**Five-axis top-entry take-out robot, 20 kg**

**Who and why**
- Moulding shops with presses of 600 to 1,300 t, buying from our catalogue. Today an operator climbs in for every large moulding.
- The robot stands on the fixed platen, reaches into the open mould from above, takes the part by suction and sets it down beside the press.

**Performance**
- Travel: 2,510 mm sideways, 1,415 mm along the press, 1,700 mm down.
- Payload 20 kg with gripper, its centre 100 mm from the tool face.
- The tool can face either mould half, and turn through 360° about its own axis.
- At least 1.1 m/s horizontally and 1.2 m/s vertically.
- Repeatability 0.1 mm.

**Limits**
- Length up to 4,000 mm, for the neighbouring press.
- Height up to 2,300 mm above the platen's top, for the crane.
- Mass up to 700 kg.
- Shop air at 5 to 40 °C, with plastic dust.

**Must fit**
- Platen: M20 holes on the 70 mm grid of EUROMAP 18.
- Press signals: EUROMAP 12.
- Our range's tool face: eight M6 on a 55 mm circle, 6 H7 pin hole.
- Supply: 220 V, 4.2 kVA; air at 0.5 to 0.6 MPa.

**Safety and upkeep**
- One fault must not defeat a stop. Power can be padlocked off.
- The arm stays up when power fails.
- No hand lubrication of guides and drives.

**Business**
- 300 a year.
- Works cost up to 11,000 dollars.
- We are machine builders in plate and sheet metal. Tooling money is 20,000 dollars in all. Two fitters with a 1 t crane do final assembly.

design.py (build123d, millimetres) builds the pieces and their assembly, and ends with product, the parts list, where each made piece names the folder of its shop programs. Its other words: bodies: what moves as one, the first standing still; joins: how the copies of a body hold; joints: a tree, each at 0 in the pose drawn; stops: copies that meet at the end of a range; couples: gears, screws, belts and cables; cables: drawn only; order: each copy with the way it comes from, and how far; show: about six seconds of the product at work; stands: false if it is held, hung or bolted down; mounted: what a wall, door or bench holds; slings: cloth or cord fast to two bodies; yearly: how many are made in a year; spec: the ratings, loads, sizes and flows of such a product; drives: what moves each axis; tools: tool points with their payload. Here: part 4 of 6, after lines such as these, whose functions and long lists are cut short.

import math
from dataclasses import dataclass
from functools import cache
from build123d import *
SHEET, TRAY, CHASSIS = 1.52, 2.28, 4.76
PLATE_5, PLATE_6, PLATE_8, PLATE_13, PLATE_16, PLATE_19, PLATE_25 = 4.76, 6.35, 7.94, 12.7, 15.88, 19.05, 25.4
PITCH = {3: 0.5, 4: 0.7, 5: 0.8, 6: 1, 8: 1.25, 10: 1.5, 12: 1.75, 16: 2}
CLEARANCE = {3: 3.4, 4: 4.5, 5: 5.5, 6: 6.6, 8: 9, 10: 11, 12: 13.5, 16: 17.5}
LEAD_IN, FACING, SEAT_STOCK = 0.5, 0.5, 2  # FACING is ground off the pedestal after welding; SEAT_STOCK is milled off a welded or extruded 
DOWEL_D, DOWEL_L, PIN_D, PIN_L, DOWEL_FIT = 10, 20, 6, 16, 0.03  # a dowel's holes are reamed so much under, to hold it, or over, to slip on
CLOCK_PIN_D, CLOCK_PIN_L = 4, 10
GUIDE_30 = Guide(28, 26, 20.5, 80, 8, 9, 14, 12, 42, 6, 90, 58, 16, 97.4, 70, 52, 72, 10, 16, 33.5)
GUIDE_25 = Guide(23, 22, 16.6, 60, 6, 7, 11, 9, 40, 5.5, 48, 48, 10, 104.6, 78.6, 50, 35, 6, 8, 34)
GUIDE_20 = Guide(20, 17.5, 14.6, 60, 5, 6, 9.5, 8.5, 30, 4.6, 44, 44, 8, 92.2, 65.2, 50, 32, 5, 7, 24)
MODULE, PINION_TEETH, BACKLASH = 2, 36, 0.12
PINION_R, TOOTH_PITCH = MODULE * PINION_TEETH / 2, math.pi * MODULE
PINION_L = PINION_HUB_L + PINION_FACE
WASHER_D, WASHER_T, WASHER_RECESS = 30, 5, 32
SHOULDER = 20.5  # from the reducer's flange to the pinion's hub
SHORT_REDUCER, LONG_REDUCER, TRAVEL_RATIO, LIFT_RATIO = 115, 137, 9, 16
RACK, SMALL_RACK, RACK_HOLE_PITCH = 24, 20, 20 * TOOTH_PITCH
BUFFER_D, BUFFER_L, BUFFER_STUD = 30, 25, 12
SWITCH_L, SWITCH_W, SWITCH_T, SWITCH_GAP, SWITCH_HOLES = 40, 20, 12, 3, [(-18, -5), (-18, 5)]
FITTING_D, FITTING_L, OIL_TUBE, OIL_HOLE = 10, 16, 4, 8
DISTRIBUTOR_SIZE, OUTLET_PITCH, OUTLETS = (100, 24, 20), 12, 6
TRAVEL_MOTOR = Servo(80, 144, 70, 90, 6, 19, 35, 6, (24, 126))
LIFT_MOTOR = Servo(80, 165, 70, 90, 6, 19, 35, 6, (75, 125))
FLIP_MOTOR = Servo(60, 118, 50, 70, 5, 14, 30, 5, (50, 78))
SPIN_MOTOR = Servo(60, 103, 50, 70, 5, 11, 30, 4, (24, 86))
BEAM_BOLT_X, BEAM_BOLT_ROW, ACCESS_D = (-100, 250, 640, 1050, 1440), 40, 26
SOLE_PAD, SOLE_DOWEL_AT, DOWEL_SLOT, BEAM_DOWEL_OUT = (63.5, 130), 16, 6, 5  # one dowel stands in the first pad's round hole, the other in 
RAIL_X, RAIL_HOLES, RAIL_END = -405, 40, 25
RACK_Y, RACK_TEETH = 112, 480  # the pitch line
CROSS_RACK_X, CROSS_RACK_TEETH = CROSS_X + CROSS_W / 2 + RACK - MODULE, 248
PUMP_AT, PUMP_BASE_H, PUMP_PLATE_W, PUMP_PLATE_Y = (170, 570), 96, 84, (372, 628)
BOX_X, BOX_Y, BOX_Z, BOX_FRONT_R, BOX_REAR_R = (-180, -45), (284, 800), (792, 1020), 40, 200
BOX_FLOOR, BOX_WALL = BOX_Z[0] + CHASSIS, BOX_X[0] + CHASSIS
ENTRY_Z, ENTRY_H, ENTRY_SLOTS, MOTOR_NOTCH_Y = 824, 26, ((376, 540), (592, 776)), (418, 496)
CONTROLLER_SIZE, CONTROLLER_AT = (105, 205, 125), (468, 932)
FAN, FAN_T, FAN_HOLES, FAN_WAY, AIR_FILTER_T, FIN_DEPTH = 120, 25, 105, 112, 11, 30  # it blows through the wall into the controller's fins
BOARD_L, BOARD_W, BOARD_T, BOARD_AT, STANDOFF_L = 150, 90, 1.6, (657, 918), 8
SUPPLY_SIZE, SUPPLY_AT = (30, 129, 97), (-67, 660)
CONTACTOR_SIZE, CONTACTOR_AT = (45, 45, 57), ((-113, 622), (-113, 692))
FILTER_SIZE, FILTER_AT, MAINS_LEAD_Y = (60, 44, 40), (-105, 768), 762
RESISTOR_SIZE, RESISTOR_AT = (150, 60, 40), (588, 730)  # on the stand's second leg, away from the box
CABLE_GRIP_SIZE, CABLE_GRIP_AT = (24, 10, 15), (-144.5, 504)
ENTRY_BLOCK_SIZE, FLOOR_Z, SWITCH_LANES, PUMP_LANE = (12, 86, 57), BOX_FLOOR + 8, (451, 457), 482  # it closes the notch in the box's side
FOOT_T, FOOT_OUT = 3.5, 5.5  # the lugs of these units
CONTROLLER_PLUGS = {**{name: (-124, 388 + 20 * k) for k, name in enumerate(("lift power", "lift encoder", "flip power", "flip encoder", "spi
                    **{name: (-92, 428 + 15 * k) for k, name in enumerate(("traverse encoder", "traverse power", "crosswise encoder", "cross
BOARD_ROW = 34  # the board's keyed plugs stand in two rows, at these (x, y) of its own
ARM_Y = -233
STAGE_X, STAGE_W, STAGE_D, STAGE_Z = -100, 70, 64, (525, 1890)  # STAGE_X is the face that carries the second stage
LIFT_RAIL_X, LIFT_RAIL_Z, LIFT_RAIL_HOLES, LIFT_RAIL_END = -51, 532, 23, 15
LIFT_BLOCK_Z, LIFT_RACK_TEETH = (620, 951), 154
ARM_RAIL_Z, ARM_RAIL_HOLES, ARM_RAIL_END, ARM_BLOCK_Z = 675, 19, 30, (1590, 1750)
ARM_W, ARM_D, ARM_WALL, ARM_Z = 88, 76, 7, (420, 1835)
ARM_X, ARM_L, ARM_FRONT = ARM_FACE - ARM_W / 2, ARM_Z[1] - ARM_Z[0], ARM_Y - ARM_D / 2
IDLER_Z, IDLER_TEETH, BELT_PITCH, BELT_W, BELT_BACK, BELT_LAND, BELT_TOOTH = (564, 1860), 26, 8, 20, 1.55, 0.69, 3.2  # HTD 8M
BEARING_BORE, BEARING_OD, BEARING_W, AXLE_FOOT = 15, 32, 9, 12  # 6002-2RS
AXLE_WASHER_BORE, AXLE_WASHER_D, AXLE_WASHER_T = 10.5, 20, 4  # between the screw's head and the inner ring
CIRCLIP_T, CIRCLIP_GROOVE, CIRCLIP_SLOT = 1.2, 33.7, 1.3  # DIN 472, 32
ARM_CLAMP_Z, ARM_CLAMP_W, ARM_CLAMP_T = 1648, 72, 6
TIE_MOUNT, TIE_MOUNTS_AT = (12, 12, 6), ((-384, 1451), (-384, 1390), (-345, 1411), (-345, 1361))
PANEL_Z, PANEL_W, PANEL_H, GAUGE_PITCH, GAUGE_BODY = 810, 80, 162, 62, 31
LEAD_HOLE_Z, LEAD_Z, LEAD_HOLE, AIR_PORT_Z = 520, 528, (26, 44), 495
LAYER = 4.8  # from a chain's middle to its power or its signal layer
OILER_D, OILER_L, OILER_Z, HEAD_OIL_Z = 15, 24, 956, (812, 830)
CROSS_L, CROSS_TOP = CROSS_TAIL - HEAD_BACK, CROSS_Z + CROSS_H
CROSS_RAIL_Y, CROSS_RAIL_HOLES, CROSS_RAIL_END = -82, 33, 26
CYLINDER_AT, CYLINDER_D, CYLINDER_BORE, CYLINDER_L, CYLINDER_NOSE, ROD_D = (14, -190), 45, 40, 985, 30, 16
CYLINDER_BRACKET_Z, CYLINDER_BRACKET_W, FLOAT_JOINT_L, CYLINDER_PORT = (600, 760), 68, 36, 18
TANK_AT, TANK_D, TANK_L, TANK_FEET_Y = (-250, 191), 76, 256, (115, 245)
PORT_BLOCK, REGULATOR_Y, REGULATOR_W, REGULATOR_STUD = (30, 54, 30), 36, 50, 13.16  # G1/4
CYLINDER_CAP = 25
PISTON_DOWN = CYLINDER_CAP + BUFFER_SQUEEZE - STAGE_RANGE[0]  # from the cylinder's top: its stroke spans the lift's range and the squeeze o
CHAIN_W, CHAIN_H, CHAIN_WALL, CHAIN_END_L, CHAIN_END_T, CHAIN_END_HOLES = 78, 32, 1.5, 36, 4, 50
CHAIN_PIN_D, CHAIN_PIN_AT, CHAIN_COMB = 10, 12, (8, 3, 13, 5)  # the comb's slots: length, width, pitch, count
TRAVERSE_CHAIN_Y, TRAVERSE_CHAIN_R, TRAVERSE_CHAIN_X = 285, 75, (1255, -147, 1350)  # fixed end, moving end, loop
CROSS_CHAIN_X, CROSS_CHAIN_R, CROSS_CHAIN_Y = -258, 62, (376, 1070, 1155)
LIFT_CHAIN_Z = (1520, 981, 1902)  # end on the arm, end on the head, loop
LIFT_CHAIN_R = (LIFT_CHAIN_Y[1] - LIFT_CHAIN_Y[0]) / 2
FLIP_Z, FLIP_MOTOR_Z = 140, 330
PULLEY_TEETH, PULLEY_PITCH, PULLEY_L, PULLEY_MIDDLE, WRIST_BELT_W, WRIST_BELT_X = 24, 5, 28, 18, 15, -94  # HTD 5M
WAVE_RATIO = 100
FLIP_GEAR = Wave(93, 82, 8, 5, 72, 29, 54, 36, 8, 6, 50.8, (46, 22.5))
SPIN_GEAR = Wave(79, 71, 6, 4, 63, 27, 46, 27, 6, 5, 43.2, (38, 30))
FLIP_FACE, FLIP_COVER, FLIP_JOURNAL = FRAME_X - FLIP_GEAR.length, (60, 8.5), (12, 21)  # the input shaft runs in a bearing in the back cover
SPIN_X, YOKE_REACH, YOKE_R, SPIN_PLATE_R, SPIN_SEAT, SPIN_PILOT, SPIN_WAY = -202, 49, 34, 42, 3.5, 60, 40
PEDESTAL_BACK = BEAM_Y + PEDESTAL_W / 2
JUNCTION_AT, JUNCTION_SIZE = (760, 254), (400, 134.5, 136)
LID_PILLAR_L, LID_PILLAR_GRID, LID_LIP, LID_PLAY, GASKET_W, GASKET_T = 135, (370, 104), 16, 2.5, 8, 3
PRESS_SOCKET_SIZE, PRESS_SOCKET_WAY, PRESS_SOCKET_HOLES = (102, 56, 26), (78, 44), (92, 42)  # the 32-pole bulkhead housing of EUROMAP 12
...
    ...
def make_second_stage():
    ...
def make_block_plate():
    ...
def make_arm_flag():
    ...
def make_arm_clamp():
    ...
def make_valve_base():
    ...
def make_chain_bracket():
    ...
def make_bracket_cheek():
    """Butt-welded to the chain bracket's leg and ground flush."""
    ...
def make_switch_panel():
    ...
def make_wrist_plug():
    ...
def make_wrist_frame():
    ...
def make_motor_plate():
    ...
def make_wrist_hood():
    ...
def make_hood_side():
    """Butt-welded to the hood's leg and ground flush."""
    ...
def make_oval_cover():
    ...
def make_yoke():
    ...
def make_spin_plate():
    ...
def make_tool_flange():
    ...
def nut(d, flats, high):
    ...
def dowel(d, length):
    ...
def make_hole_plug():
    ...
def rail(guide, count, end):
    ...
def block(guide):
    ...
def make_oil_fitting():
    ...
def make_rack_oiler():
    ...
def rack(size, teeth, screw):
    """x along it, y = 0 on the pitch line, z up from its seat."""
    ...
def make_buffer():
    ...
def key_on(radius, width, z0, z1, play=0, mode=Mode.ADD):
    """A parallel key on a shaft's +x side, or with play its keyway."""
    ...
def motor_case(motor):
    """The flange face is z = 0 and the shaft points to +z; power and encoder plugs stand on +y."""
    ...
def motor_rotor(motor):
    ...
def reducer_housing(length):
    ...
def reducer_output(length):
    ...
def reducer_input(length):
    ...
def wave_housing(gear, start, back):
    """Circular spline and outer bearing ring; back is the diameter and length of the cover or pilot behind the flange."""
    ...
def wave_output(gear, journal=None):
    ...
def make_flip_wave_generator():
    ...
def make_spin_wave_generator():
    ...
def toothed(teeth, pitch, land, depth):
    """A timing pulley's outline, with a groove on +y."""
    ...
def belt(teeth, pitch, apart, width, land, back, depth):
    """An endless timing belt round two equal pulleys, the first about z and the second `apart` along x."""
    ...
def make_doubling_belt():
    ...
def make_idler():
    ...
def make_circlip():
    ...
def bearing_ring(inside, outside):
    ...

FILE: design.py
def make_axle_washer():
    with BuildPart() as washer:
        Cylinder(AXLE_WASHER_D / 2, AXLE_WASHER_T, align=LOW)
        Hole(AXLE_WASHER_BORE / 2)
    return washer.part


def make_wrist_pulley():
    with BuildPart() as pulley:
        Cylinder(13.5, PULLEY_L, align=LOW)
        extrude(outline(toothed(PULLEY_TEETH, PULLEY_PITCH, 0.57, 2.2), Plane.XY.offset(PULLEY_MIDDLE)), 8.5, both=True)
        with Locations((0, 0, PULLEY_MIDDLE + 9.25), (0, 0, PULLEY_MIDDLE - 9.25)):
            Cylinder(21, 1.5)
        Hole(FLIP_MOTOR.shaft / 2)
        key_on(FLIP_MOTOR.shaft / 2, FLIP_MOTOR.key, 0, PULLEY_L, 0.03, Mode.SUBTRACT)
        bore([SET_SCREW], Location(), 5, -3, 6)
    return pulley.part


def make_set_screw():
    with BuildPart() as screw:
        Cylinder(2.5, 5, align=HIGH)
        with BuildSketch():
            RegularPolygon(1.25, 6, major_radius=False)
        extrude(amount=-2.5, mode=Mode.SUBTRACT)
    return screw.part


def pillar(d, flats, length, stud):
    with BuildPart() as part:
        with BuildSketch():
            RegularPolygon(flats / 2, 6, major_radius=False)
        extrude(amount=length)
        Cylinder(d / 2, stud, align=HIGH)
        bore(facing("+z", length, [(0, 0)]), Location(), d, 0, 2 * d)
    return part.part


def make_cylinder():
    r = CYLINDER_D / 2
    with BuildPart() as barrel:
        revolve(turned([(ROD_D / 2 + 0.05, -26), (CYLINDER_NOSE / 2, -26), (CYLINDER_NOSE / 2, 0), (r, 0), (r, 40), (r - 0.7, 42), (r - 0.7, CYLINDER_L - 42), (r, CYLINDER_L - 40), (r, CYLINDER_L, 3),
                        (0, CYLINDER_L), (0, CYLINDER_L - CYLINDER_CAP), (CYLINDER_BORE / 2, CYLINDER_L - CYLINDER_CAP), (CYLINDER_BORE / 2, 30), (ROD_D / 2 + 0.05, 30)]), Axis.Z)
        bore([place((0, r, CYLINDER_PORT), "+y")], Location(), 7, 0, 10)
        bore(facing("+z", 30, [(0, 15)]), Location(), 7, 0, 15)
        bore(facing("+z", CYLINDER_L, [(0, 0)]), Location(), 4, 0, CYLINDER_CAP)  # breather
    return barrel.part


def make_piston_rod():
    end, piston = STAGE_Z[0] + FLOAT_JOINT_L - CYLINDER.position.Z, CYLINDER_L - PISTON_DOWN
    with BuildPart() as rod:
        revolve(turned([(0, end - 14), (6, end - 14), (6, end), (ROD_D / 2, end), (ROD_D / 2, piston - 30), (CYLINDER_BORE / 2 - 0.05, piston - 30), (CYLINDER_BORE / 2 - 0.05, piston), (0, piston)]), Axis.Z)
    return rod.part


def make_floating_joint():
    with BuildPart() as joint:
        revolve(turned([(0, -30), (6, -30), (6, 0), (15, 0), (15, 20), (10, 24), (10, FLOAT_JOINT_L), (6, FLOAT_JOINT_L), (6, FLOAT_JOINT_L - 16), (0, FLOAT_JOINT_L - 16)]), Axis.Z)
    return joint.part


def make_air_tank():
    with BuildPart() as tank:
        with Locations(Pos(0, 0, 4 + TANK_D / 2) * Rot(90, 0, 0)):
            Cylinder(TANK_D / 2, TANK_L)
        fillet(tank.edges().filter_by(GeomType.CIRCLE), 20)
        with Locations(*((50, y - TANK_AT[1], 0) for y in TANK_FEET_Y)):
            Box(116, 26, 4, align=LOW)
        with Locations(*((0, y - TANK_AT[1], 0) for y in TANK_FEET_Y)):
            Box(30, 26, 8, align=LOW)
        with Locations(Pos(0, 0, 4 + TANK_D / 2) * Rot(90, 0, 0)):
            Cylinder(TANK_D / 2 - 2, TANK_L - 40, mode=Mode.SUBTRACT)
        with Locations((0, 1 - (TANK_L + PORT_BLOCK[1]) / 2, PORT_Z - CROSS_TOP)):
            Box(*PORT_BLOCK)  # its ports, with a check valve in the inlet
        with Locations(place((-PORT_BLOCK[0] / 2, 1 - (TANK_L + PORT_BLOCK[1]) / 2, PORT_Z - CROSS_TOP), "-x")):
            Cylinder(6, 18, align=LOW)  # hand bleed valve
        bore([REGULATOR], TANK, REGULATOR_STUD, 0, 11)
        bore(facing("+z", 4, TANK_HOLES), Location(), CLEARANCE[6], 0, 4)
    return tank.part


def make_balance_regulator():
    with BuildPart() as regulator:
        Box(REGULATOR_W, REGULATOR_W, 36, align=LOW)
        revolve(turned([(0, -9), (REGULATOR_STUD / 2, -9), (REGULATOR_STUD / 2, 0), (24, 0), (24, 48), (14, 56), (14, 62), (17, 62), (17, 80, 3), (0, 80)]), Axis.Z)  # nipple, bonnet and locking knob
        with Locations(place((-REGULATOR_W / 2, 0, 18), "-x")):
            Cylinder(6, 18, align=LOW)  # hand bleed valve, on the balance cylinder's side
    return regulator.part


def chain(radius, first, second):
    """A closed energy chain: a loop about z and two runs of these lengths toward -x."""
    with BuildPart() as tube:
        for wall, mode in ((0, Mode.ADD), (CHAIN_WALL, Mode.SUBTRACT)):
            inner, outer = radius - CHAIN_H / 2 + wall, radius + CHAIN_H / 2 - wall
            with BuildSketch():
                with BuildLine():
                    Polyline((0, -inner), (-first, -inner), (-first, -outer), (0, -outer))
                    ThreePointArc((0, -outer), (outer, 0), (0, outer))
                    Polyline((0, outer), (-second, outer), (-second, inner), (0, inner))
                    ThreePointArc((0, inner), (inner, 0), (0, -inner))
                make_face()
            extrude(amount=CHAIN_W / 2 - wall, both=True, mode=mode)
        with Locations((CHAIN_PIN_AT - first, -radius), (CHAIN_PIN_AT - second, radius)):
            Cylinder(CHAIN_PIN_D / 2 + 0.05, CHAIN_W, mode=Mode.SUBTRACT)  # the end links' eyes
    return tube.part


def make_chain_end():
    with BuildPart() as end:
        Box(CHAIN_END_L, CHAIN_W, CHAIN_H, align=(Align.MIN, Align.CENTER, Align.MIN))
        with Locations((0, 0, CHAIN_H / 2)):
            Box(2 * CHAIN_PIN_AT + 20, CHAIN_W - 2 * CHAIN_WALL - 0.2, 22)  # the tongues that go into the first link
        with Locations(Pos(-CHAIN_PIN_AT, 0, CHAIN_H / 2) * Rot(90, 0, 0)):
            Cylinder(CHAIN_PIN_D / 2, CHAIN_W)
        with Locations((0, 0, CHAIN_END_T)):
            Box(2 * CHAIN_END_L, CHAIN_W - 7, CHAIN_H, align=LOW, mode=Mode.SUBTRACT)
        bore(CHAIN_END_SCREWS.seats[:2], CHAIN_ENDS[0], CLEARANCE[5], 0, CHAIN_END_T)
        with Locations((CHAIN_END_L, 0, 0)):
            with GridLocations(1, CHAIN_COMB[2], 1, CHAIN_COMB[3]):
                Box(*CHAIN_COMB[:2], CHAIN_END_T, align=(Align.MAX, Align.CENTER, Align.MIN), mode=Mode.SUBTRACT)  # the comb that the cables are tied to
    return end.part


def make_proximity_switch():
    """Its sensing face is x = 0."""
    with BuildPart() as switch:
        extrude(rectangle((-SWITCH_L, 0), (-SWITCH_W / 2, SWITCH_W / 2), 2), SWITCH_T, Z)
        bore(SWITCH_SCREWS.seats[:2], SWITCHES["zone"], CLEARANCE[3], 0, SWITCH_T)
    return switch.part


def lugged(size, holes, screw=4):
    """A cased unit that stands on lugs."""
    with BuildPart() as unit:
        Box(*size, align=LOW)
        chamfer(unit.faces().sort_by(Axis.Z)[-1].edges(), 1.5)
        with Locations(*holes):
            Box(2 * FOOT_OUT + 1, 2 * FOOT_OUT + 1, FOOT_T, align=LOW)
        bore(facing("+z", FOOT_T, holes), Location(), CLEARANCE[screw], 0, FOOT_T)
    return unit.part


def make_controller():
    depth, length, height = CONTROLLER_SIZE
    with BuildPart() as unit:
        add(lugged((length, height, depth), CONTROLLER_HOLES))
        with GridLocations(1, 10, 1, 11):
            Box(length, 7, FIN_DEPTH, align=LOW, mode=Mode.SUBTRACT)  # the heat sink's channels, open toward the fan
        with Locations(*((y - CONTROLLER_AT[0], -height / 2, x - BOX_WALL) for x, y in CONTROLLER_PLUGS.values())):
            Box(13, 2 * 6, 20)
        with Locations((length / 2, BOARD_AT[1] + BOARD_ROW - CONTROLLER_AT[1], 60)):
            Box(2 * 6, 30, 13)  # the socket for the board
    return unit.part


def make_fan():
    with BuildPart() as fan:
        with BuildSketch():
            RectangleRounded(FAN, FAN, 4)
            Circle(FAN / 2 - 2, mode=Mode.SUBTRACT)
            Circle(FAN / 5)
            with PolarLocations(FAN / 3, 7):
                Rectangle(FAN / 3 - 2, 4)
            with GridLocations(FAN_HOLES, FAN_HOLES, 2, 2):
                Circle(CLEARANCE[4] / 2, mode=Mode.SUBTRACT)
        extrude(amount=FAN_T)
    return fan.part


def make_air_filter():
    with BuildPart() as frame:
        with BuildSketch():
            RectangleRounded(FAN, FAN, 6)
            with GridLocations(FAN_HOLES, FAN_HOLES, 2, 2):
                Circle(CLEARANCE[4] / 2, mode=Mode.SUBTRACT)
            with GridLocations(1, 7, 1, 13):
                Rectangle(FAN - 28, 5, mode=Mode.SUBTRACT)
        extrude(amount=AIR_FILTER_T)
    return frame.part


def make_lid_gasket():
    length, _, height = JUNCTION_SIZE
    with BuildPart() as gasket:
        with BuildSketch():
            Rectangle(length - SHEET + GASKET_W, height - SHEET + GASKET_W)
            Rectangle(length - SHEET - GASKET_W, height - SHEET - GASKET_W, mode=Mode.SUBTRACT)
        extrude(amount=-GASKET_T)
    return gasket.part


def make_tie_mount():
    with BuildPart() as mount:
        Box(*TIE_MOUNT, align=LOW)
        Hole(2)
    return mount.part


def panel_device(thread_d, behind, front):
    """A device held in a panel's hole by a nut; front is its half section outside the panel."""
    with BuildPart() as device:
        revolve(turned([(0, -behind), (thread_d / 2 - 2, -behind), (thread_d / 2 - 2, -12), (thread_d / 2, -12), (thread_d / 2, 0), *front]), Axis.Z)
    return device.part


def make_beacon():
    return panel_device(BUTTON_THREAD, 14, [(38, 0), (38, 12), (31, 16), (29, 76, 22), (0, 76)])


def make_stop_button():
    return panel_device(BUTTON_THREAD, 42, [(15, 0), (15, 10), (11, 12), (11, 20), (20, 22), (20, 32, 7), (0, 32)])


def make_main_switch():
    with BuildPart() as switch:
        with BuildSketch():
            RectangleRounded(MAIN_SWITCH_W, MAIN_SWITCH_W, 4)
        extrude(amount=-MAIN_SWITCH_IN)
        chamfer(switch.faces().sort_by(Axis.Z)[0].edges(), LEAD_IN)
        with BuildSketch():
            RectangleRounded(MAIN_SWITCH_PLATE, MAIN_SWITCH_PLATE, 3)
        extrude(amount=FOOT_T)
        Cylinder(22, 16, align=LOW)
        Box(42, 10, 32, align=LOW)
        bore(facing("+y", 5, [(13, 24)]), Location(), 8, 0, 10)  # for a padlock
        clearance(MAIN_SWITCH_SCREWS, MAIN_SWITCH)
    return switch.part


def round_socket(d):
    with BuildPart() as socket:
        add(panel_device(d, SOCKET_IN, [(d / 2 + 4.5, 0), (d / 2 + 4.5, 4), (d / 2 + 1.5, 4), (d / 2 + 1.5, 22), (d / 2 - 0.5, 22), (d / 2 - 0.5, 8), (0, 8)]))
        with Locations((0, d / 2 - 1, 8)):
            Box(3, 2, 14, align=LOW)  # its key
    return socket.part


def make_press_socket():
    (length, width, height), (way_l, way_w) = PRESS_SOCKET_SIZE, PRESS_SOCKET_WAY
    with BuildPart() as socket:
        with BuildSketch():
            RectangleRounded(length, width, 4)
            with GridLocations(*PRESS_SOCKET_HOLES, 2, 2):
                Circle(CLEARANCE[4] / 2, mode=Mode.SUBTRACT)
        extrude(amount=FOOT_T)
        extrude(rectangle((-way_l / 2 - 2, way_l / 2 + 2), (-width / 2, width / 2), 4), height, Z)
        extrude(rectangle((1 - way_l / 2, way_l / 2 - 1), (1 - way_w / 2, way_w / 2 - 1), 4), -SOCKET_IN / 2, Z)  # the two inserts' terminals
        with Locations((0, 0, height)):
            with GridLocations(1, way_w / 2 + 2, 1, 2):
                Box(way_l - 10, way_w / 2 - 4, 14, align=HIGH, mode=Mode.SUBTRACT)
    return socket.part


def make_gland():
    r = GLAND_THREAD / 2
    with BuildPart() as gland:
        revolve(turned([(5.6, -8), (r, -8), (r, 0), (11.5, 0), (11.5, 20), (8, 24), (5.6, 24)]), Axis.Z)
        for z, high in ((0, 4), (9, 10)):
            with BuildSketch(Plane.XY.offset(z)):
                RegularPolygon(12, 6, major_radius=False)
                Circle(r, mode=Mode.SUBTRACT)
            extrude(amount=high)
    return gland.part


def make_earth_stud():
    with BuildPart() as stud:
        revolve(turned([(0, -6), (2, -6), (2, 0), (5, 0), (5, LUG_T), (3.5, LUG_T), (3.5, LUG_T + 3), (0, LUG_T + 3)]), Axis.Z)
    return stud.part


def make_cable_grip():
    length, width, _ = CABLE_GRIP_SIZE
    with BuildPart() as grip:
        add(lugged(CABLE_GRIP_SIZE, lugs(CABLE_GRIP_SIZE, 0)))
        extrude(rectangle((-length / 2 + 3, length / 2 - 3), (5.4, 10.6), 2, Plane.XZ), width, both=True, mode=Mode.SUBTRACT)
    return grip.part


def make_entry_block():
    with BuildPart() as block:
        add(lugged(ENTRY_BLOCK_SIZE, lugs(ENTRY_BLOCK_SIZE, 1)))
        for y, z, d in BLOCK_LEADS:
            bore(facing("+x", BOX_X[1], [(y, z)]), ENTRY_BLOCK, d, 0, 2 * ENTRY_BLOCK_SIZE[0])
    return block.part


def grommet_body(width, height, corner, wall):
    """Flange, neck and barb of a rubber insert for a window in that wall."""
    with BuildPart() as body:
        for z, thick, lip in ((0, 2, 3), (-wall, wall, 0), (-wall - 1.5, 1.5, 0.7)):
            with BuildSketch(Plane.XY.offset(z)):
                RectangleRounded(width + 2 * lip, height + 2 * lip, corner + lip)
            extrude(amount=thick)
    return body.part


def cable_entry(n):
    (y0, y1), leads = ENTRY_SLOTS[n], ENTRY_LEADS[n]
    with BuildPart() as entry:
        add(grommet_body(y1 - y0, ENTRY_H, 6, CHASSIS))
        with BuildSketch():
            for y, d in leads:
                with Locations(ENTRIES[n].inverse() * place((BOX_X[0], y, ENTRY_Z + 0.35 * d), "-x", "+y")):
                    SlotCenterToCenter(0.7 * d, d, rotation=90)
        extrude(amount=2 * CHASSIS, both=True, mode=Mode.SUBTRACT)
    return entry.part


def make_lead_grommet():
    with BuildPart() as grommet:
        add(grommet_body(*LEAD_HOLE, 10, ARM_WALL))
        for side, d in ((-1, 7), (1, 6)):
            bore(facing("-x", ARM_X - ARM_W / 2, [(ARM_Y + side * LAYER, LEAD_Z)]), LEAD_GROMMET, d, -2, ARM_WALL + 2)
    return grommet.part


def make_air_unit():
    wall = PEDESTAL_BACK - AIR_UNIT_AT[1]
    with BuildPart() as unit:
        revolve(turned([(0, -147), (5, -147), (7, -128), (18, -122), (23, -114), (23, -26), (0, -26)]), Axis.Z)  # bowl and drain
        Box(53, 53, 53)
        revolve(turned([(0, 26), (21, 26), (21, 52), (17, 54), (17, 80, 4), (0, 80)]), Axis.Z)  # knob
        with Locations(Rot(-90, 0, 0)):
            Cylinder(20, 48, align=LOW)  # gauge
        with Locations(Pos(-23, 0, 0) * Rot(0, 90, 0)):
            Cylinder(9, 136)  # push-in fittings
        with Locations((-49, 0, 0)):
            Box(46, 44, 44)  # shut-off valve on the inlet
        with Locations((-49, 0, -22)):
            Cylinder(8, 26, align=HIGH)  # silencer, through which it vents the line
        with Locations(Pos(-49, 22, 0) * Rot(-90, 0, 0)):
            Cylinder(17, 12, align=LOW)
            Box(32, 8, 28, align=LOW)  # its handle
        bore(facing("+z", 5, [(-59, 42)]), Location(), 8, 0, 10)  # for a padlock
        with Locations((0, wall, 20)):
            Box(92, FOOT_T, 64, align=(Align.CENTER, Align.MIN, Align.CENTER))
            Box(40, -wall, 10, align=(Align.CENTER, Align.MIN, Align.CENTER))
        clearance(AIR_UNIT_SCREWS, AIR_UNIT)
    return unit.part


def make_pump_base():
    with BuildPart() as base:
        Box(58, 58, 58, align=LOW)
        with Locations((0, 0, 58)):
            Box(70, 70, PUMP_BASE_H - 58, align=LOW)
        with Locations((24, 70, PUMP_BASE_H)):
            Box(72, 100, 30, align=HIGH)
        bore(PUMP_SCREWS.seats, PUMP, 6, PLATE_5, PLATE_5 + 14)
    return base.part


def make_pump_top():
    with BuildPart() as top:
        revolve(turned([(0, 0), (47, 0), (47, 16), (44, 18), (44, 180, 6), (0, 180), (0, 176), (41, 176), (41, 6), (0, 6)]), Axis.Z)  # reservoir
        with Locations((20, 82, 0)):
            Box(76, 74, 50, align=LOW)
            Box(64, 60, 142, align=LOW)  # motor
        with Locations((22, 130, 52)):
            Box(50, 40, 76, align=LOW)  # timer
    return top.part


def make_distributor():
    with BuildPart() as body:
        Box(*DISTRIBUTOR_SIZE, align=LOW)
        clearance(DISTRIBUTOR_SCREWS, DISTRIBUTORS[0])
    return body.part


def make_vacuum_switch():
    with BuildPart() as switch:
        with BuildSketch():
            RectangleRounded(56, 40, 3)
        extrude(amount=4)
        with BuildSketch():
            RectangleRounded(GAUGE_BODY, GAUGE_BODY, 3)
        extrude(amount=-22)
        with Locations((0, 5, 4)):
            Box(26, 14, 1, align=HIGH, mode=Mode.SUBTRACT)  # display
        with Locations((0, -10, 4)):
            with GridLocations(9, 1, 3, 1):
                Cylinder(2.5, 1, align=LOW)
        clearance(GAUGE_SCREWS, GAUGES[0])
    return switch.part


def make_air_port():
    with BuildPart() as port:
        revolve(turned([(2, -16), (5, -16), (5, -8), (6, -8), (6, 0), (6.5, 0), (6.5, 18), (3, 18), (3, 4), (2, 4)]), Axis.Z)
        with BuildSketch():
            RegularPolygon(8.5, 6, major_radius=False)
            Circle(4, mode=Mode.SUBTRACT)
        extrude(amount=6)
    return port.part

# ================================================================ assembly
if __name__ == "__main__":
    travel_case, travel_rotor, pinion, end_washer = motor_case(TRAVEL_MOTOR), motor_rotor(TRAVEL_MOTOR), make_pinion(), make_end_washer()
    short_housing, short_output, short_input = reducer_housing(SHORT_REDUCER), reducer_output(SHORT_REDUCER), reducer_input(SHORT_REDUCER)
    block_30, block_25, stop_block, panel_nut = block(GUIDE_30), block(GUIDE_25), make_stop_block(), nut(BUTTON_THREAD, 30, 6)
    BEHIND_PANEL = Pos(0, 0, -SHEET) * Rot(180, 0, 0)
    dowels = [at * Pos(0, 0, -below) for seats, below in ((BEAM_DOWELS, DOWEL_L - BEAM_DOWEL_OUT), (SADDLE_DOWELS, 12), (STOP_DOWELS, DOWEL_L / 2), ([YOKE], 3.5)) for at in seats]
    socket_20, air_filter = round_socket(GLAND_THREAD), make_air_filter()

    def copies(places, piece):
        return [at * piece for at in places]

    assembly = Compound(children=[
        FOOT * make_foot(),  # Foot-1
        CHEEKS[0] * make_front_cheek(),  # Front cheek-1
        CHEEKS[1] * make_rear_cheek(),  # Rear cheek-1
        BACK_WEB * make_back_web(),  # Back web-1
        LEG_WEB * make_leg_web(),  # Leg web-1
        BELLY * make_belly(),  # Belly-1
        NOSE_WEB * make_nose_web(),  # Nose web-1
        RIB * make_rib(),  # Rib-1
        TOP_PLATE * make_top_plate(),  # Top plate-1
        BEAM * make_traverse_beam(),  # Traverse beam-1
        *copies(RAIL_PADS, make_rail_pad()),  # Rail pad
        *copies(RACK_PADS, make_rack_pad()),  # Rack pad
        *copies(SOLE_PADS, make_sole_pad()),  # Sole pad
        *copies(dowels, dowel(DOWEL_D, DOWEL_L)),  # Dowel
        *copies(ACCESS_HOLES, make_hole_plug()),  # Hole plug
        *copies(TRAVERSE_RAILS, rail(GUIDE_30, RAIL_HOLES, RAIL_END)),  # Traverse rail
        TRAVERSE_RACK * rack(RACK, RACK_TEETH, 6),  # Traverse rack-1
        *copies(END_STOPS, make_end_stop()),  # End stop
        *copies(BUFFERS, make_buffer()),  # Buffer
        *copies(END_CAPS, make_end_cap()),  # End cap
        *copies(ZONE_FLAGS, make_zone_flag()),  # Zone flag
        *copies(LIMIT_FLAGS, make_limit_flag()),  # Limit flag
        OUTSIDE_FLAG * make_outside_flag(),  # Outside flag-1
        TRAVERSE_TRAY * make_traverse_tray(),  # Traverse tray-1
        JUNCTION * make_junction_box(),  # Junction box-1
        JUNCTION_ENDS[0] * make_junction_end(),  # Junction end-1
        JUNCTION_ENDS[1] * make_gland_end(),  # Gland end-1
        JUNCTION_LID * make_junction_lid(),  # Junction lid-1
        JUNCTION_LID * make_lid_gasket(),  # Lid gasket-1
        *copies(LID_PILLARS, pillar(5, 10, LID_PILLAR_L, 9)),  # Lid pillar
        SAFETY_RELAY * lugged(SAFETY_RELAY_SIZE, lugs(SAFETY_RELAY_SIZE, 0)),  # Safety relay-1
        *copies(PRESS_STANDOFFS, pillar(3, 5.5, STANDOFF_L, 6)),  # Press board standoff
        PRESS_BOARD * make_press_board(),  # Press board-1
        SOCKETS["mains"] * round_socket(SOCKET_THREAD),  # Mains socket-1
        SOCKETS["press"] * make_press_socket(),  # Press socket-1
        SOCKETS["pendant"] * socket_20,  # Pendant socket-1
        SOCKETS["fence"] * socket_20,  # Fence socket-1
        SOCKETS["mains"] * BEHIND_PANEL * nut(SOCKET_THREAD, 32, 6),  # Socket nut-1
        MAIN_SWITCH * make_main_switch(),  # Main switch-1
        *copies(MAIN_SWITCH_NUTS, nut(4, 7, 3.2)),  # Main switch nut
        *copies(GLANDS, make_gland()),  # Cable gland
        *copies([at * BEHIND_PANEL for at in (*GLANDS, SOCKETS["pendant"], SOCKETS["fence"])], nut(GLAND_THREAD, 24, 5)),  # Gland nut
        *copies(EARTH_STUDS.values(), make_earth_stud()),  # Earth stud
        *copies([EARTH_STUDS[name] * BEHIND_PANEL for name in ("junction lid", "box cover")], nut(4, 7, 3.2)),  # Earth nut
        *copies(SOCKET_NUTS, nut(4, 7, 3.2)),  # Press socket nut
        ENTRIES[0] * cable_entry(0),  # Drive cable entry-1
        ENTRIES[1] * cable_entry(1),  # Supply cable entry-1
        CABLE_GRIP * make_cable_grip(),  # Cable grip-1
        ENTRY_BLOCK * make_entry_block(),  # Entry block-1
        LEAD_GROMMET * make_lead_grommet(),  # Lead grommet-1
        STOP_BUTTON * make_stop_button(),  # Stop button-1
        *copies([at * BEHIND_PANEL for at in (STOP_BUTTON, BEACON)], panel_nut),  # Panel nut
        AIR_UNIT * make_air_unit(),  # Filter regulator-1

        *copies(FRONT_BLOCKS + TOP_BLOCKS, block_30),  # Traverse block
        *copies(OIL_FITTINGS, make_oil_fitting()),  # Oil fitting
        DECK * make_deck(),  # Deck-1
        APRON * make_front_plate(),  # Front plate-1
        DECK_RIBS[0] * make_left_rib(),  # Left rib-1
        DECK_RIBS[1] * make_right_rib(),  # Right rib-1
        SADDLE * make_saddle(),  # Saddle-1
        *copies(CROSS_BLOCKS, block_25),  # Crosswise block
        *copies(STOP_BLOCKS, stop_block),  # Stop block
        POST * make_drive_post(),  # Drive post-1
        DRIVE_PLATE * make_drive_plate(),  # Drive plate-1
        *copies(DRIVES[:2], short_housing),  # Travel reducer
        *copies(DRIVES[:2], short_output),  # Travel reducer output
        *copies(DRIVES[:2], short_input),  # Travel reducer input
        *copies(MOTORS[:2], travel_case),  # Travel motor
        *copies(MOTORS[:2], travel_rotor),  # Travel rotor
        *copies(PINIONS, pinion),  # Pinion
        *copies([at * Pos(0, 0, PINION_L - WASHER_T) for at in PINIONS], end_washer),  # End washer
        COVER * make_carriage_cover(),  # Carriage cover-1
        COVER_LID * make_cover_lid(),  # Cover lid-1
        HANGER * make_chain_hanger(),  # Chain hanger-1
        TRAY_BEAM * make_tray_beam(),  # Tray beam-1
        TRAY_PROP * make_tray_prop(),  # Tray prop-1
        CROSS_TRAY * make_crosswise_tray(),  # Crosswise tray-1
        PUMP_PLATE * make_pump_plate(),  # Pump plate-1
        PUMP * make_pump_base(),  # Oil pump-1
        PUMP * Pos(0, 0, PUMP_BASE_H) * make_pump_top(),  # Oil reservoir-1
        *copies(DISTRIBUTORS, make_distributor()),  # Oil distributor
        *copies(SWITCHES.values(), make_proximity_switch()),  # Proximity switch

        STAND * make_box_stand(),  # Box stand-1
        BOX * make_box_chassis(),  # Box chassis-1
        BOX * make_box_cover(),  # Box cover-1
        BOX_SIDE * make_box_side(),  # Box side-1
        BEACON * make_beacon(),  # Beacon-1
        CONTROLLER * make_controller(),  # Controller-1
        BOX_FAN * make_fan(),  # Fan-1
        *copies(AIR_FILTERS, air_filter),  # Air filter
        *copies(STANDOFFS, pillar(3, 5.5, STANDOFF_L, 4)),  # Board standoff
        BOARD * make_io_board(),  # IO board-1
        SUPPLY * lugged(SUPPLY_SIZE, lugs(SUPPLY_SIZE, 1)),  # Power supply-1
        *copies(CONTACTORS, lugged(CONTACTOR_SIZE, lugs(CONTACTOR_SIZE, 1))),  # Contactor
        MAINS_FILTER * lugged(FILTER_SIZE, lugs(FILTER_SIZE, 0)),  # Mains filter-1
        RESISTOR * lugged(RESISTOR_SIZE, lugs(RESISTOR_SIZE, 0)),  # Braking resistor-1

        CROSS_BEAM * make_crosswise_beam(),  # Crosswise beam-1
        *copies(CROSS_RAILS, rail(GUIDE_25, CROSS_RAIL_HOLES, CROSS_RAIL_END)),  # Crosswise rail
        CROSS_RACK * rack(RACK, CROSS_RACK_TEETH, 6),  # Crosswise rack-1
        TAIL_COVER * make_tail_cover(),  # Tail cover-1
        DUCT * make_cable_duct(),  # Cable duct-1
        *copies(CROSS_FLAGS, make_crosswise_flag()),  # Crosswise flag
        HEAD * make_head_plate(),  # Head plate-1
        *copies(HEAD_CHEEKS, make_head_cheek()),  # Head cheek
        *copies(LIFT_BLOCKS, block_25),  # Lift block
        DRIVES[2] * reducer_housing(LONG_REDUCER),  # Lift reducer-1
        DRIVES[2] * reducer_output(LONG_REDUCER),  # Lift reducer output-1
        DRIVES[2] * reducer_input(LONG_REDUCER),  # Lift reducer input-1
        MOTORS[2] * motor_case(LIFT_MOTOR),  # Lift motor-1
        MOTORS[2] * motor_rotor(LIFT_MOTOR),  # Lift rotor-1
        CYLINDER_BRACKETS[0] * make_cylinder_foot(),  # Cylinder foot-1
        CYLINDER_BRACKETS[1] * make_cylinder_steady(),  # Cylinder steady-1
        CYLINDER * make_cylinder(),  # Balance cylinder-1
        CYLINDER_BRACKETS[0] * Rot(180, 0, 0) * nut(CYLINDER_NOSE, 41, 10),  # Cylinder nut-1
        TANK * make_air_tank(),  # Air tank-1
        REGULATOR * make_balance_regulator(),  # Balance regulator-1
        OILER * make_rack_oiler(),  # Rack oiler-1
        HEAD_CLAMP * make_head_clamp(),  # Head clamp-1
        *copies(JAWS, make_belt_jaw()),  # Belt jaw

        STAGE * make_first_stage(),  # First stage-1
        STAGE_FOOT * make_stage_foot(),  # Stage foot-1
        STAGE_CAP * make_stage_cap(),  # Stage cap-1
        LIFT_RAIL * rail(GUIDE_25, LIFT_RAIL_HOLES, LIFT_RAIL_END),  # Lift rail-1
        ARM_RAIL * rail(GUIDE_20, ARM_RAIL_HOLES, ARM_RAIL_END),  # Arm rail-1
        LIFT_RACK * rack(SMALL_RACK, LIFT_RACK_TEETH, 5),  # Lift rack-1
        *copies(TENSION_BLOCKS, make_tension_block()),  # Tension block
        *copies(AXLES, make_idler_axle()),  # Idler axle
        *copies(BEARINGS, bearing_ring(BEARING_BORE, 20.4)),  # Bearing inner ring
        *copies(BEARINGS, bearing_ring(20.5, BEARING_OD)),  # Bearing outer ring
        *copies(AXLE_WASHERS, make_axle_washer()),  # Axle washer
        *copies(IDLERS, make_idler()),  # Idler
        *copies([at * Pos(0, 0, BEARING_W) for at in IDLERS], make_circlip()),  # Circlip
        IDLERS[0] * make_doubling_belt(),  # Doubling belt-1
        CYLINDER * make_piston_rod(),  # Piston rod-1
        FLOAT_JOINT * make_floating_joint(),  # Floating joint-1
        FLOAT_JOINT * Pos(0, 0, -PLATE_13) * Rot(180, 0, 0) * nut(12, 18, 14.4),  # Rod nut-1

        ARM * make_second_stage(),  # Second stage-1
        *copies(ARM_BLOCKS, block(GUIDE_20)),  # Arm block
        BLOCK_PLATE * make_block_plate(),  # Block plate-1
        ARM_FLAG_SEAT * make_arm_flag(),  # Arm flag-1
        ARM_CLAMP * make_arm_clamp(),  # Arm clamp-1
        *copies([*(at * Pos(0, 0, ARM_CLAMP_T - PIN_L) for at in CLAMP_PINS), *(at * Pos(0, 0, -PIN_L / 2) for at in FRAME_PINS + YOKE_PINS)], dowel(PIN_D, PIN_L)),  # Pin
        VALVE_BASE * make_valve_base(),  # Valve base-1
        VALVES * lugged((54, 60, 48), lugs((54, 60), 0)),  # Vacuum valves-1
        CHAIN_BRACKET * make_chain_bracket(),  # Chain bracket-1
        *copies(BRACKET_CHEEKS, make_bracket_cheek()),  # Bracket cheek
        *copies(TIE_MOUNTS, make_tie_mount()),  # Tie mount
        PANEL * make_switch_panel(),  # Switch panel-1
        *copies(GAUGES, make_vacuum_switch()),  # Vacuum switch
        *copies(AIR_PORTS, make_air_port()),  # Tool air port

        ARM * make_wrist_plug(),  # Wrist plug-1
        FRAME * make_wrist_frame(),  # Wrist frame-1
        FLIP_SERVO * make_motor_plate(),  # Motor plate-1
        FLIP_SERVO * motor_case(FLIP_MOTOR),  # Flip motor-1
        FLIP_SERVO * motor_rotor(FLIP_MOTOR),  # Flip rotor-1
        FLIP_UNIT * wave_housing(FLIP_GEAR, 22.5, FLIP_COVER),  # Flip circular spline-1
        FLIP_UNIT * wave_output(FLIP_GEAR, FLIP_JOURNAL),  # Flip flexspline-1
        FLIP_UNIT * make_flip_wave_generator(),  # Flip wave generator-1
        *copies(PULLEYS, make_wrist_pulley()),  # Wrist pulley
        *copies([at * SET_SCREW for at in PULLEYS], make_set_screw()),  # Set screw
        WRIST_BELT * belt(PULLEY_TEETH, PULLEY_PITCH, FLIP_MOTOR_Z - FLIP_Z, WRIST_BELT_W, 0.57, 1.17, 1.95),  # Wrist belt-1
        *copies(PILLARS, pillar(4, 7, PILLAR_L, 8)),  # Cover pillar
        OVAL * make_oval_cover(),  # Oval cover-1
        HOOD * make_wrist_hood(),  # Wrist hood-1
        *copies(HOOD_SIDES, make_hood_side()),  # Hood side
        YOKE * make_yoke(),  # Yoke-1
        SPIN_PLATE * make_spin_plate(),  # Spin plate-1
        SPIN_SERVO * motor_case(SPIN_MOTOR),  # Spin motor-1
        SPIN_SERVO * motor_rotor(SPIN_MOTOR),  # Spin rotor-1
        SPIN_UNIT * wave_housing(SPIN_GEAR, 30, (SPIN_PILOT, 3)),  # Spin circular spline-1
        SPIN_UNIT * wave_output(SPIN_GEAR),  # Spin flexspline-1
        SPIN_UNIT * Rot(0, 0, 90) * make_spin_wave_generator(),  # Spin wave generator-1
        TOOL_FLANGE * make_tool_flange(),  # Tool flange-1
        *copies([at * Pos(0, 0, -CLOCK_PIN_L / 2) for at in CLOCK_PINS], dowel(CLOCK_PIN_D, CLOCK_PIN_L)),  # Clock pin

        *copies(CHAIN_ENDS, make_chain_end()),  # Chain end
        *copies(CHAIN_END_NUTS, nut(5, 8, 4.7)),  # Chain end nut
        TRAVERSE_CHAIN * chain(TRAVERSE_CHAIN_R, *(TRAVERSE_CHAIN_X[2] - x for x in TRAVERSE_CHAIN_X[:2])),  # Traverse chain-1
        CROSS_CHAIN * chain(CROSS_CHAIN_R, *(CROSS_CHAIN_Y[2] - y for y in CROSS_CHAIN_Y[:2])),  # Crosswise chain-1
        LIFT_CHAIN * chain(LIFT_CHAIN_R, *(LIFT_CHAIN_Z[2] - z for z in LIFT_CHAIN_Z[:2])),  # Lift chain-1

        *BEAM_BOLTS.placed(),  # Beam bolt
        *TRAVERSE_RAIL_SCREWS.placed(),  # Traverse rail screw

        *TRAVERSE_RACK_SCREWS.placed(),  # Traverse rack screw
        *END_STOP_SCREWS.placed(),  # End stop screw
        *END_CAP_SCREWS.placed(),  # End cap screw
        *ZONE_FLAG_SCREWS.placed(),  # Zone flag screw
        *LIMIT_FLAG_SCREWS.placed(),  # Limit flag screw
        *TRAVERSE_TRAY_SCREWS.placed(),  # Traverse tray screw
        *OUTSIDE_FLAG_SCREWS.placed(),  # Outside flag screw
        *LID_SCREWS.placed(),  # Junction lid screw
        *PRESS_SOCKET_SCREWS.placed(),  # Press socket screw
        *MAIN_SWITCH_SCREWS.placed(),  # Main switch screw
        *SAFETY_RELAY_SCREWS.placed(),  # Safety relay screw
        *PRESS_BOARD_SCREWS.placed(),  # Press board screw
        *AIR_UNIT_SCREWS.placed(),  # Air unit screw
        *TOP_BLOCK_SCREWS.placed(),  # Top block screw
        *FRONT_BLOCK_SCREWS.placed(),  # Front block screw
        *REDUCER_SCREWS.placed(),  # Reducer screw
        *MOTOR_SCREWS.placed(),  # Motor screw
        *PINION_SCREWS.placed(),  # Pinion screw
        *SADDLE_SCREWS.placed(),  # Saddle screw
        *SADDLE_BOLTS.placed(),  # Saddle bolt
        *CROSS_BLOCK_SCREWS.placed(),  # Crosswise block screw
        *POST_SCREWS.placed(),  # Post bolt
        *HANGER_SCREWS.placed(),  # Hanger screw
        *CROSS_TRAY_SCREWS.placed(),  # Crosswise tray screw
        *PUMP_PLATE_SCREWS.placed(),  # Pump plate screw
        *PUMP_SCREWS.placed(),  # Pump screw
        *DISTRIBUTOR_SCREWS.placed(),  # Distributor screw
        *COVER_SCREWS.placed(),  # Cover screw
        *SWITCH_SCREWS.placed(),  # Switch screw
        *STAND_SCREWS.placed(),  # Stand screw
        *BOX_SCREWS.placed(),  # Box screw
        *BOX_COVER_SCREWS.placed(),  # Box cover screw
        *CONTROLLER_SCREWS.placed(),  # Controller screw
        *UNIT_SCREWS.placed(),  # Unit screw
        *FAN_SCREWS.placed(),  # Fan screw
        *VENT_SCREWS.placed(),  # Vent screw
        *RESISTOR_SCREWS.placed(),  # Resistor screw
        *BOARD_SCREWS.placed(),  # Board screw
        *CROSS_RAIL_SCREWS.placed(),  # Crosswise rail screw
        *CROSS_RACK_SCREWS.placed(),  # Crosswise rack screw
        *TAIL_SCREWS.placed(),  # Tail screw
        *DUCT_SCREWS.placed(),  # Duct screw
        *CROSS_FLAG_SCREWS.placed(),  # Crosswise flag screw
        *CHEEK_SCREWS.placed(),  # Cheek screw
        *HEAD_SCREWS.placed(),  # Head screw
        *LIFT_BLOCK_SCREWS.placed(),  # Lift block screw
        *CYLINDER_BRACKET_SCREWS.placed(),  # Cylinder bracket screw
        *HEAD_JAW_SCREWS.placed(),  # Head jaw screw
        *HEAD_CLAMP_SCREWS.placed(),  # Head clamp screw
        *TANK_SCREWS.placed(),  # Tank screw
        *LIFT_RAIL_SCREWS.placed(),  # Lift rail screw
        *ARM_RAIL_SCREWS.placed(),  # Arm rail screw
        *LIFT_RACK_SCREWS.placed(),  # Lift rack screw
        *STAGE_FOOT_SCREWS.placed(),  # Stage foot screw
        *STAGE_CAP_SCREWS.placed(),  # Stage cap screw
        *AXLE_SCREWS.placed(),  # Axle screw
        *JACK_SCREW.placed(),  # Jack screw
        *ARM_BLOCK_SCREWS.placed(),  # Arm block screw
        *ARM_CLAMP_SCREWS.placed(),  # Arm clamp screw
        *CLAMP_FOOT_SCREWS.placed(),  # Clamp foot screw
        *VALVE_BASE_SCREWS.placed(),  # Valve base screw
        *VALVE_SCREWS.placed(),  # Valve screw
        *BRACKET_SCREWS.placed(),  # Bracket screw
        *PANEL_SCREWS.placed(),  # Panel screw
        *ARM_FLAG_SCREWS.placed(),  # Arm flag screw
        *TIE_MOUNT_SCREWS.placed(),  # Tie mount screw
        *GAUGE_SCREWS.placed(),  # Gauge screw
        *CHAIN_END_SCREWS.placed(),  # Chain end screw
        *PLUG_SCREWS.placed(),  # Plug screw
        *FRAME_SCREWS.placed(),  # Frame screw
        *FLIP_MOTOR_SCREWS.placed(),  # Flip motor screw
        *MOTOR_PLATE_SCREWS.placed(),  # Motor plate screw
        *FLIP_GEAR_SCREWS.placed(),  # Flip gear screw
        *YOKE_SCREWS.placed(),  # Yoke screw
        *SPIN_PLATE_SCREWS.placed(),  # Spin plate screw
        *SPIN_MOTOR_SCREWS.placed(),  # Spin motor screw
        *SPIN_GEAR_SCREWS.placed(),  # Spin gear screw
        *FLANGE_SCREWS.placed(),  # Flange screw
        *HOOD_SCREWS.placed(),  # Hood screw
        *OVAL_SCREWS.placed(),  # Oval cover screw
        *STOP_SCREWS.placed(),  # Stop screw
    ])


# ================================================================ product
STEEL, SHEET_STEEL, PLATE_ALLOY, PROFILE_ALLOY = "mild steel S235", "steel DC01", "aluminium 6061-T6", "aluminium 6063-T6"
WHITE, BLACK, GREY, ANODISED, GROUND, DARK_STEEL = "#f3f2ef paint", "#1d1d1f paint", "#77797d paint", "aluminium", "#c9bca6 paint", "blackened steel"  # GROUND is bare, oiled metal
BLACK_PLASTIC, GREY_PLASTIC = "#232325 plastic", "#b9bbbd plastic"
UP, DOWN, RIGHT, LEFT, BACK, FRONT = (list(WAYS[way]) for way in ("+z", "-z", "+x", "-x", "+y", "-y"))
PEDESTAL_WEBS = ["Back web", "Leg web", "Belly", "Nose web", "Rib"]
MADE = [
    (STEEL, WHITE, ["Foot", "Front cheek", "Rear cheek", *PEDESTAL_WEBS, "Top plate", "Traverse beam", "Rail pad", "Rack pad", "Sole pad"]),
    (STEEL, WHITE, ["Deck", "Front plate", "Left rib", "Right rib", "Drive post", "Tray beam", "Chain hanger", "Pump plate", "Box stand", "Box chassis"]),
    (STEEL, DARK_STEEL, ["End washer", "Tension block", "Idler axle"]),
    ("steel C45", DARK_STEEL, ["Pinion"]),
    (SHEET_STEEL, WHITE, ["Traverse tray", "Junction box", "Carriage cover", "Cover lid", "Crosswise tray", "Box cover", "Box side", "Tail cover", "Cable duct", "Chain bracket", "Wrist hood"]),
    (SHEET_STEEL, WHITE, ["Zone flag", "Limit flag", "Outside flag", "Crosswise flag", "Arm flag", "Bracket cheek", "Hood side", "Junction end", "Gland end", "Junction lid"]),
    (PLATE_ALLOY, WHITE, ["End stop", "Saddle", "Head plate", "Head cheek", "Cylinder foot", "Cylinder steady", "Stage foot", "Stage cap", "Valve base", "Wrist plug", "Wrist frame", "Drive plate", "Arm clamp"]),
    (PLATE_ALLOY, ANODISED, ["Stop block", "Tray prop", "Head clamp", "Belt jaw", "Block plate", "Motor plate", "Tool flange"]),
    (PLATE_ALLOY, "#38393b paint", ["Switch panel", "Yoke", "Spin plate"]),
    (PROFILE_ALLOY, WHITE, ["Crosswise beam", "First stage", "Second stage"]),
    ("ABS", "#f3f2ef plastic", ["End cap"]),
    ("ABS", BLACK_PLASTIC, ["Oval cover"]),
    ("FR4", "#1f6b3a plastic", ["IO board", "Press board"]),
]


def xyz(vector):
    return [round(v, 3) + 0 for v in vector]


def nut_threads(d, seats, depth, pitch=None, male=False):
    return [{"male": male, "d": d, "pitch": pitch or PITCH[d], "from": xyz(seat.position), "to": xyz((seat * Pos(0, 0, -depth)).position)} for seat in seats]


def screw_thread(d, top, length, pitch=None):
    return nut_threads(d, [Pos(0, 0, top)], length, pitch, male=True)


def bought(name, grams, finish, material="steel", **more):
    return {"bought": name, "grams": round(grams, 1), "finish": finish, "material": material, **more}


def guide_block(name, guide, grams):
    return bought(name, grams, "steel", threads=[*nut_threads(guide.thread, facing("+z", guide.top, grid(guide.along, guide.across)), guide.deep), *nut_threads(6, [oil_port(guide)], 7)])


def guide_rail(size, guide, count, end, grams_a_mm):
    length = (count - 1) * guide.pitch + 2 * end
    return bought(f"profile guide rail size {size} x {length}", length * grams_a_mm, GROUND)


def gear_rack(size, teeth):
    length = teeth * TOOTH_PITCH
    return bought(f"hardened gear rack module {MODULE}, {size} x {size} x {length:.0f}", length * size * (size - 1.2 * MODULE) * 0.00765, DARK_STEEL)


def servo(name, title, grams):
    return {f"{name} motor": bought(title, 0.72 * grams, BLACK), f"{name} rotor": bought(title, 0.28 * grams, "steel")}


def planetary(name, ratio, length, grams):
    title = f"planetary reducer frame 80, {ratio}:1, 5 arcmin, taper roller output for 4.5 kN radial, slotted flange"
    taps = nut_threads(6, facing("-z", -length, ring(TRAVEL_MOTOR.circle, 4, 45)), 14)
    return {f"{name} reducer": bought(title, 0.6 * grams, GREY, threads=taps), f"{name} reducer input": bought(title, 0.08 * grams, "steel"),
            f"{name} reducer output": bought(title, 0.32 * grams, "steel", threads=nut_threads(6, [Pos(0, 0, SHOULDER + PINION_L - WASHER_T - 0.5)], 13.5))}


def strain_wave(name, size, gear, grams, more=""):
    title = f"strain wave reducer unit size {size}, {WAVE_RATIO}:1, with crossed roller bearing and seals{more}"
    taps = nut_threads(gear.output_screw, facing("+z", gear.length, ring(gear.output_circle, gear.output_screws)), 10)
    return {f"{name} circular spline": bought(title, 0.55 * grams, DARK_STEEL), f"{name} flexspline": bought(title, 0.33 * grams, DARK_STEEL, threads=taps),
            f"{name} wave generator": bought(title, 0.12 * grams, "steel")}


def energy_chain(radius, runs):
    length = math.pi * radius + runs
    return bought(f"closed energy chain {CHAIN_W} x {CHAIN_H} with separators, R{radius:.0f}, {length:.0f} long", 0.55 * length, "#39393b plastic", "PA6", flexible=True)


def plug_socket(name, d):
    return bought(name, 2.4 * d, "nickel", "zinc", threads=screw_thread(d, 0, 12, 1.5))


def spacer(d, length, stud, grams):
    return bought(f"hexagon spacer M{d} x {length:.0f}", grams, "brass", "brass", threads=screw_thread(d, 0, stud) + nut_threads(d, [Pos(0, 0, length)], 2 * d))


BOUGHT = {
    **{screws.name: {"bought": f"{screws.standard} M{screws.d}x{screws.length}", "finish": DARK_STEEL} for screws in ALL_SCREWS},
    "Dowel": {"bought": f"ISO2338 {DOWEL_D}x{DOWEL_L}"}, "Pin": {"bought": f"ISO2338 {PIN_D}x{PIN_L}"}, "Clock pin": {"bought": f"ISO2338 {CLOCK_PIN_D}x{CLOCK_PIN_L}"}, "Set screw": {"bought": "ISO4026 M5x5"},
    "Rod nut": {"bought": "ISO7040 M12"}, "Earth nut": {"bought": "ISO4032 M4"}, "Press socket nut": {"bought": "ISO4032 M4"}, "Chain end nut": {"bought": "ISO4032 M5"},
    "Circlip": bought(f"bore circlip DIN 472 {BEARING_OD} x {CIRCLIP_T}, groove {CIRCLIP_GROOVE} x {CIRCLIP_SLOT}", 2.3, "blackened spring steel", "spring steel"),
    "Bearing inner ring": {"bought": "BEARING 6002"}, "Bearing outer ring": {"bought": "BEARING 6002"},
    "Axle washer": bought(f"hardened spacer washer {AXLE_WASHER_BORE} x {AXLE_WASHER_D} x {AXLE_WASHER_T}", 7, DARK_STEEL),
    "Hole plug": bought(f"push-in hole plug {ACCESS_D}", 1.5, "#f3f2ef plastic", "HDPE"),
    "Traverse rail": guide_rail(30, GUIDE_30, RAIL_HOLES, RAIL_END, 4.47),
    "Crosswise rail": guide_rail(25, GUIDE_25, CROSS_RAIL_HOLES, CROSS_RAIL_END, 3.21),
    "Lift rail": guide_rail(25, GUIDE_25, LIFT_RAIL_HOLES, LIFT_RAIL_END, 3.21),
    "Arm rail": guide_rail(20, GUIDE_20, ARM_RAIL_HOLES, ARM_RAIL_END, 2.21),
    "Traverse block": guide_block("flanged ball guide block size 30 with wipers", GUIDE_30, 1090),
    "Crosswise block": guide_block("long ball guide block size 25 with wipers", GUIDE_25, 690),
    "Lift block": guide_block("long ball guide block size 25 with wipers", GUIDE_25, 690),
    "Arm block": guide_block("long ball guide block size 20 with wipers", GUIDE_20, 390),
    "Oil fitting": bought(f"straight oil fitting M6 for {OIL_TUBE} mm tube", 7, "brass", "brass", threads=screw_thread(6, 0, 5)),
    "Rack oiler": bought(f"felt rack oiler {OILER_D} x {OILER_L} on a hollow M6 stem", 6, "#d8d2c0 plastic", "felt", threads=screw_thread(6, 0, 10)),
    "Traverse rack": gear_rack(RACK, RACK_TEETH), "Crosswise rack": gear_rack(RACK, CROSS_RACK_TEETH), "Lift rack": gear_rack(SMALL_RACK, LIFT_RACK_TEETH),
    "Buffer": bought(f"polyurethane stop buffer {BUFFER_D} x {BUFFER_L} with M8 stud", 32, "#d9822b plastic", "TPU", threads=screw_thread(8, 0, BUFFER_STUD)),
    **servo("Travel", "AC servo motor 220 V 1 kW 3000 rpm, frame 80, 17-bit absolute encoder", 3600),
    **servo("Lift", "AC servo motor 220 V 1 kW 3000 rpm, frame 80, 17-bit absolute encoder, 24 V brake", 4300),
    **servo("Flip", "AC servo motor 220 V 400 W 3000 rpm, frame 60, 17-bit absolute encoder, 24 V brake", 1700),
    **servo("Spin", "AC servo motor 220 V 200 W 3000 rpm, frame 60, 17-bit absolute encoder, 24 V brake", 1150),
    **planetary("Travel", TRAVEL_RATIO, SHORT_REDUCER, 3600), **planetary("Lift", LIFT_RATIO, LONG_REDUCER, 4200),
    **strain_wave("Flip", 20, FLIP_GEAR, 1150, ", high-torque, input shaft on two ball bearings"), **strain_wave("Spin", 17, SPIN_GEAR, 680),
    "Idler": bought(f"flanged toothed idler HTD 8M, {IDLER_TEETH} teeth, for a {BELT_W} mm belt", 165, ANODISED, "aluminium"),
    "Doubling belt": bought(f"open steel-cord timing belt HTD 8M x {BELT_W}, {2 * (IDLER_Z[1] - IDLER_Z[0]) + IDLER_TEETH * BELT_PITCH} long", 330, "#ecebe6 plastic", "TPU"),
    "Wrist pulley": bought(f"timing pulley HTD 5M, {PULLEY_TEETH} teeth, keyed bore {FLIP_MOTOR.shaft}", 59, ANODISED, "aluminium", threads=nut_threads(5, [SET_SCREW * Pos(0, 0, 1.4)], 6.4)),
    "Wrist belt": bought(f"timing belt HTD 5M x {WRIST_BELT_W}, {2 * (FLIP_MOTOR_Z - FLIP_Z) + PULLEY_TEETH * PULLEY_PITCH} long", 27, "black rubber", "rubber CR"),
    "Cover pillar": spacer(4, PILLAR_L, 8, 14), "Lid pillar": spacer(5, LID_PILLAR_L, 9, 95), "Board standoff": spacer(3, STANDOFF_L, 4, 1.7), "Press board standoff": spacer(3, STANDOFF_L, 6, 1.8),
    "Balance cylinder": bought(f"single-acting air cylinder {CYLINDER_BORE} x 900", 2300, GROUND, "aluminium", threads=screw_thread(CYLINDER_NOSE, 0, 26, 1.5)),
    "Piston rod": bought(f"single-acting air cylinder {CYLINDER_BORE} x 900", 1700, "chrome", threads=screw_thread(12, STAGE_Z[0] + FLOAT_JOINT_L - CYLINDER.position.Z, 14)),
    "Cylinder nut": bought(f"nose nut M{CYLINDER_NOSE} x 1.5", 60, "zinc steel", threads=nut_threads(CYLINDER_NOSE, [Pos(0, 0, 10)], 10, 1.5)),
    "Floating joint": bought("floating rod joint M12", 160, "zinc steel", threads=screw_thread(12, 0, 30) + nut_threads(12, [Pos(0, 0, FLOAT_JOINT_L)], 16)),
    "Air tank": bought("air reservoir 1 l, 10 bar, with port block, check valve and hand bleed valve", 1420, "#555b73 paint", threads=nut_threads(REGULATOR_STUD, [TANK.inverse() * REGULATOR], 11, 1.337)),
    "Balance regulator": bought("high-relief precision air regulator G1/4, 800 l/min forward and relief, with hand bleed valve at its outlet", 320, GREY_PLASTIC, "aluminium", threads=screw_thread(REGULATOR_STUD, 0, 9, 1.337)),
    "Filter regulator": bought("air filter regulator G3/8 with gauge and padlockable venting shut-off valve", 700, GREY_PLASTIC, "aluminium"),
    "Vacuum valves": bought("valve island 24 V 4 W, two vacuum ejectors with blow-off valves and a pressure switch", 380, GREY_PLASTIC, "aluminium"),
    "Vacuum switch": bought("digital vacuum switch 24 V with panel mount", 50, "#e4e4e2 plastic", "ABS"),
    "Tool air port": bought("push-in bulkhead fitting M12 for 6 mm hose", 20, "nickel", "brass", threads=screw_thread(12, 0, 8, 1)),
    "Oil pump": bought("electric lubrication pump 24 V 20 W with 1 l reservoir and timer", 1100, "#dcdad4 paint", "aluminium", threads=nut_threads(6, [PUMP.inverse() * seat * Pos(0, 0, -PLATE_5) for seat in PUMP_SCREWS.seats], 14)),
    "Oil reservoir": bought("electric lubrication pump 24 V 20 W with 1 l reservoir and timer", 1300, BLACK_PLASTIC, "PC"),
    "Oil distributor": bought(f"metering oil distributor, {OUTLETS} outlets", 150, ANODISED, "aluminium"),
    "Proximity switch": bought("inductive proximity switch 24 V PNP, 5 mm range", 25, BLACK_PLASTIC, "PBT-GF30"),
    "Controller": bought("five-axis servo drive and motion controller 220 V 4.2 kVA with safe torque off, dynamic-brake relays and encoder battery", 3200, GREY, "aluminium"),
    "Power supply": bought("power supply 220 V to 24 V 100 W with fuse", 340, ANODISED, "aluminium"),
    "Contactor": bought("contactor 25 A, 24 V coil with varistor, with mirror and auxiliary contacts", 230, GREY_PLASTIC, "PA6"),
    "Mains filter": bought("mains filter 250 V 20 A with circuit breaker and earth stud", 260, "zinc steel"),
    "Braking resistor": bought("braking resistor 50 ohm 200 W in a perforated guard, with thermal cut-out", 420, "zinc steel"),
    "Safety relay": bought("two-channel safety relay 24 V, PL e, with monitored reset, one instant and two delayed contacts", 380, "#e0b820 plastic", "PA6"),
    "Fan": bought(f"fan {FAN} x {FAN} x {FAN_T}, 24 V 5 W", 160, BLACK_PLASTIC, "PBT-GF30"),
    "Air filter": bought(f"louvred fan filter {FAN} x {FAN} with mat, IP54", 55, BLACK_PLASTIC, "ABS"),
    "Lid gasket": bought(f"self-adhesive closed-cell EPDM gasket {GASKET_W} x {GASKET_T}", 4, "black rubber", "foam"),
    "Tie mount": bought("cable tie mount with M4 insert", 1.5, BLACK_PLASTIC, "PA6", threads=nut_threads(4, [Pos(0, 0, TIE_MOUNT[2])], TIE_MOUNT[2])),
    "Beacon": bought("LED beacon 24 V 3 W with buzzer", 160, "#6b3a1c plastic", "PC", threads=screw_thread(BUTTON_THREAD, 0, 12, 1)),
    "Stop button": bought("emergency stop button 22 mm, three break contacts 24 V", 55, "#c0281e plastic", "PA6", threads=screw_thread(BUTTON_THREAD, 0, 12, 1)),
    "Panel nut": bought(f"panel nut M{BUTTON_THREAD} x 1", 3, BLACK_PLASTIC, "PA6", threads=nut_threads(BUTTON_THREAD, [Pos(0, 0, 6)], 6, 1)),
    "Socket nut": bought(f"lock nut M{SOCKET_THREAD} x 1.5", 18, "nickel", "brass", threads=nut_threads(SOCKET_THREAD, [Pos(0, 0, 6)], 6, 1.5)),
    "Cable gland": bought(f"cable gland M{GLAND_THREAD} x 1.5 with strain relief, 6 to 12 mm", 12, GREY_PLASTIC, "PA6", threads=screw_thread(GLAND_THREAD, 0, 8, 1.5)),
    "Gland nut": bought(f"lock nut M{GLAND_THREAD} x 1.5", 2, GREY_PLASTIC, "PA6", threads=nut_threads(GLAND_THREAD, [Pos(0, 0, 5)], 5, 1.5)),
    "Earth stud": bought("earth stud M4 with ring lug and captive serrated lock washer", 3, "brass", "brass", threads=screw_thread(4, 0, 6)),
    "Cable grip": bought("screw-down cable clamp for three leads", 4, BLACK_PLASTIC, "PA6"),
    "Entry block": bought(f"screw-down split cable entry block with cord grips, for {len(BLOCK_LEADS)} leads", 55, GREY_PLASTIC, "PA6"),
    "Lead grommet": bought("split cable entry grommet with cord grip, for two leads", 12, "black rubber", "rubber NBR"),
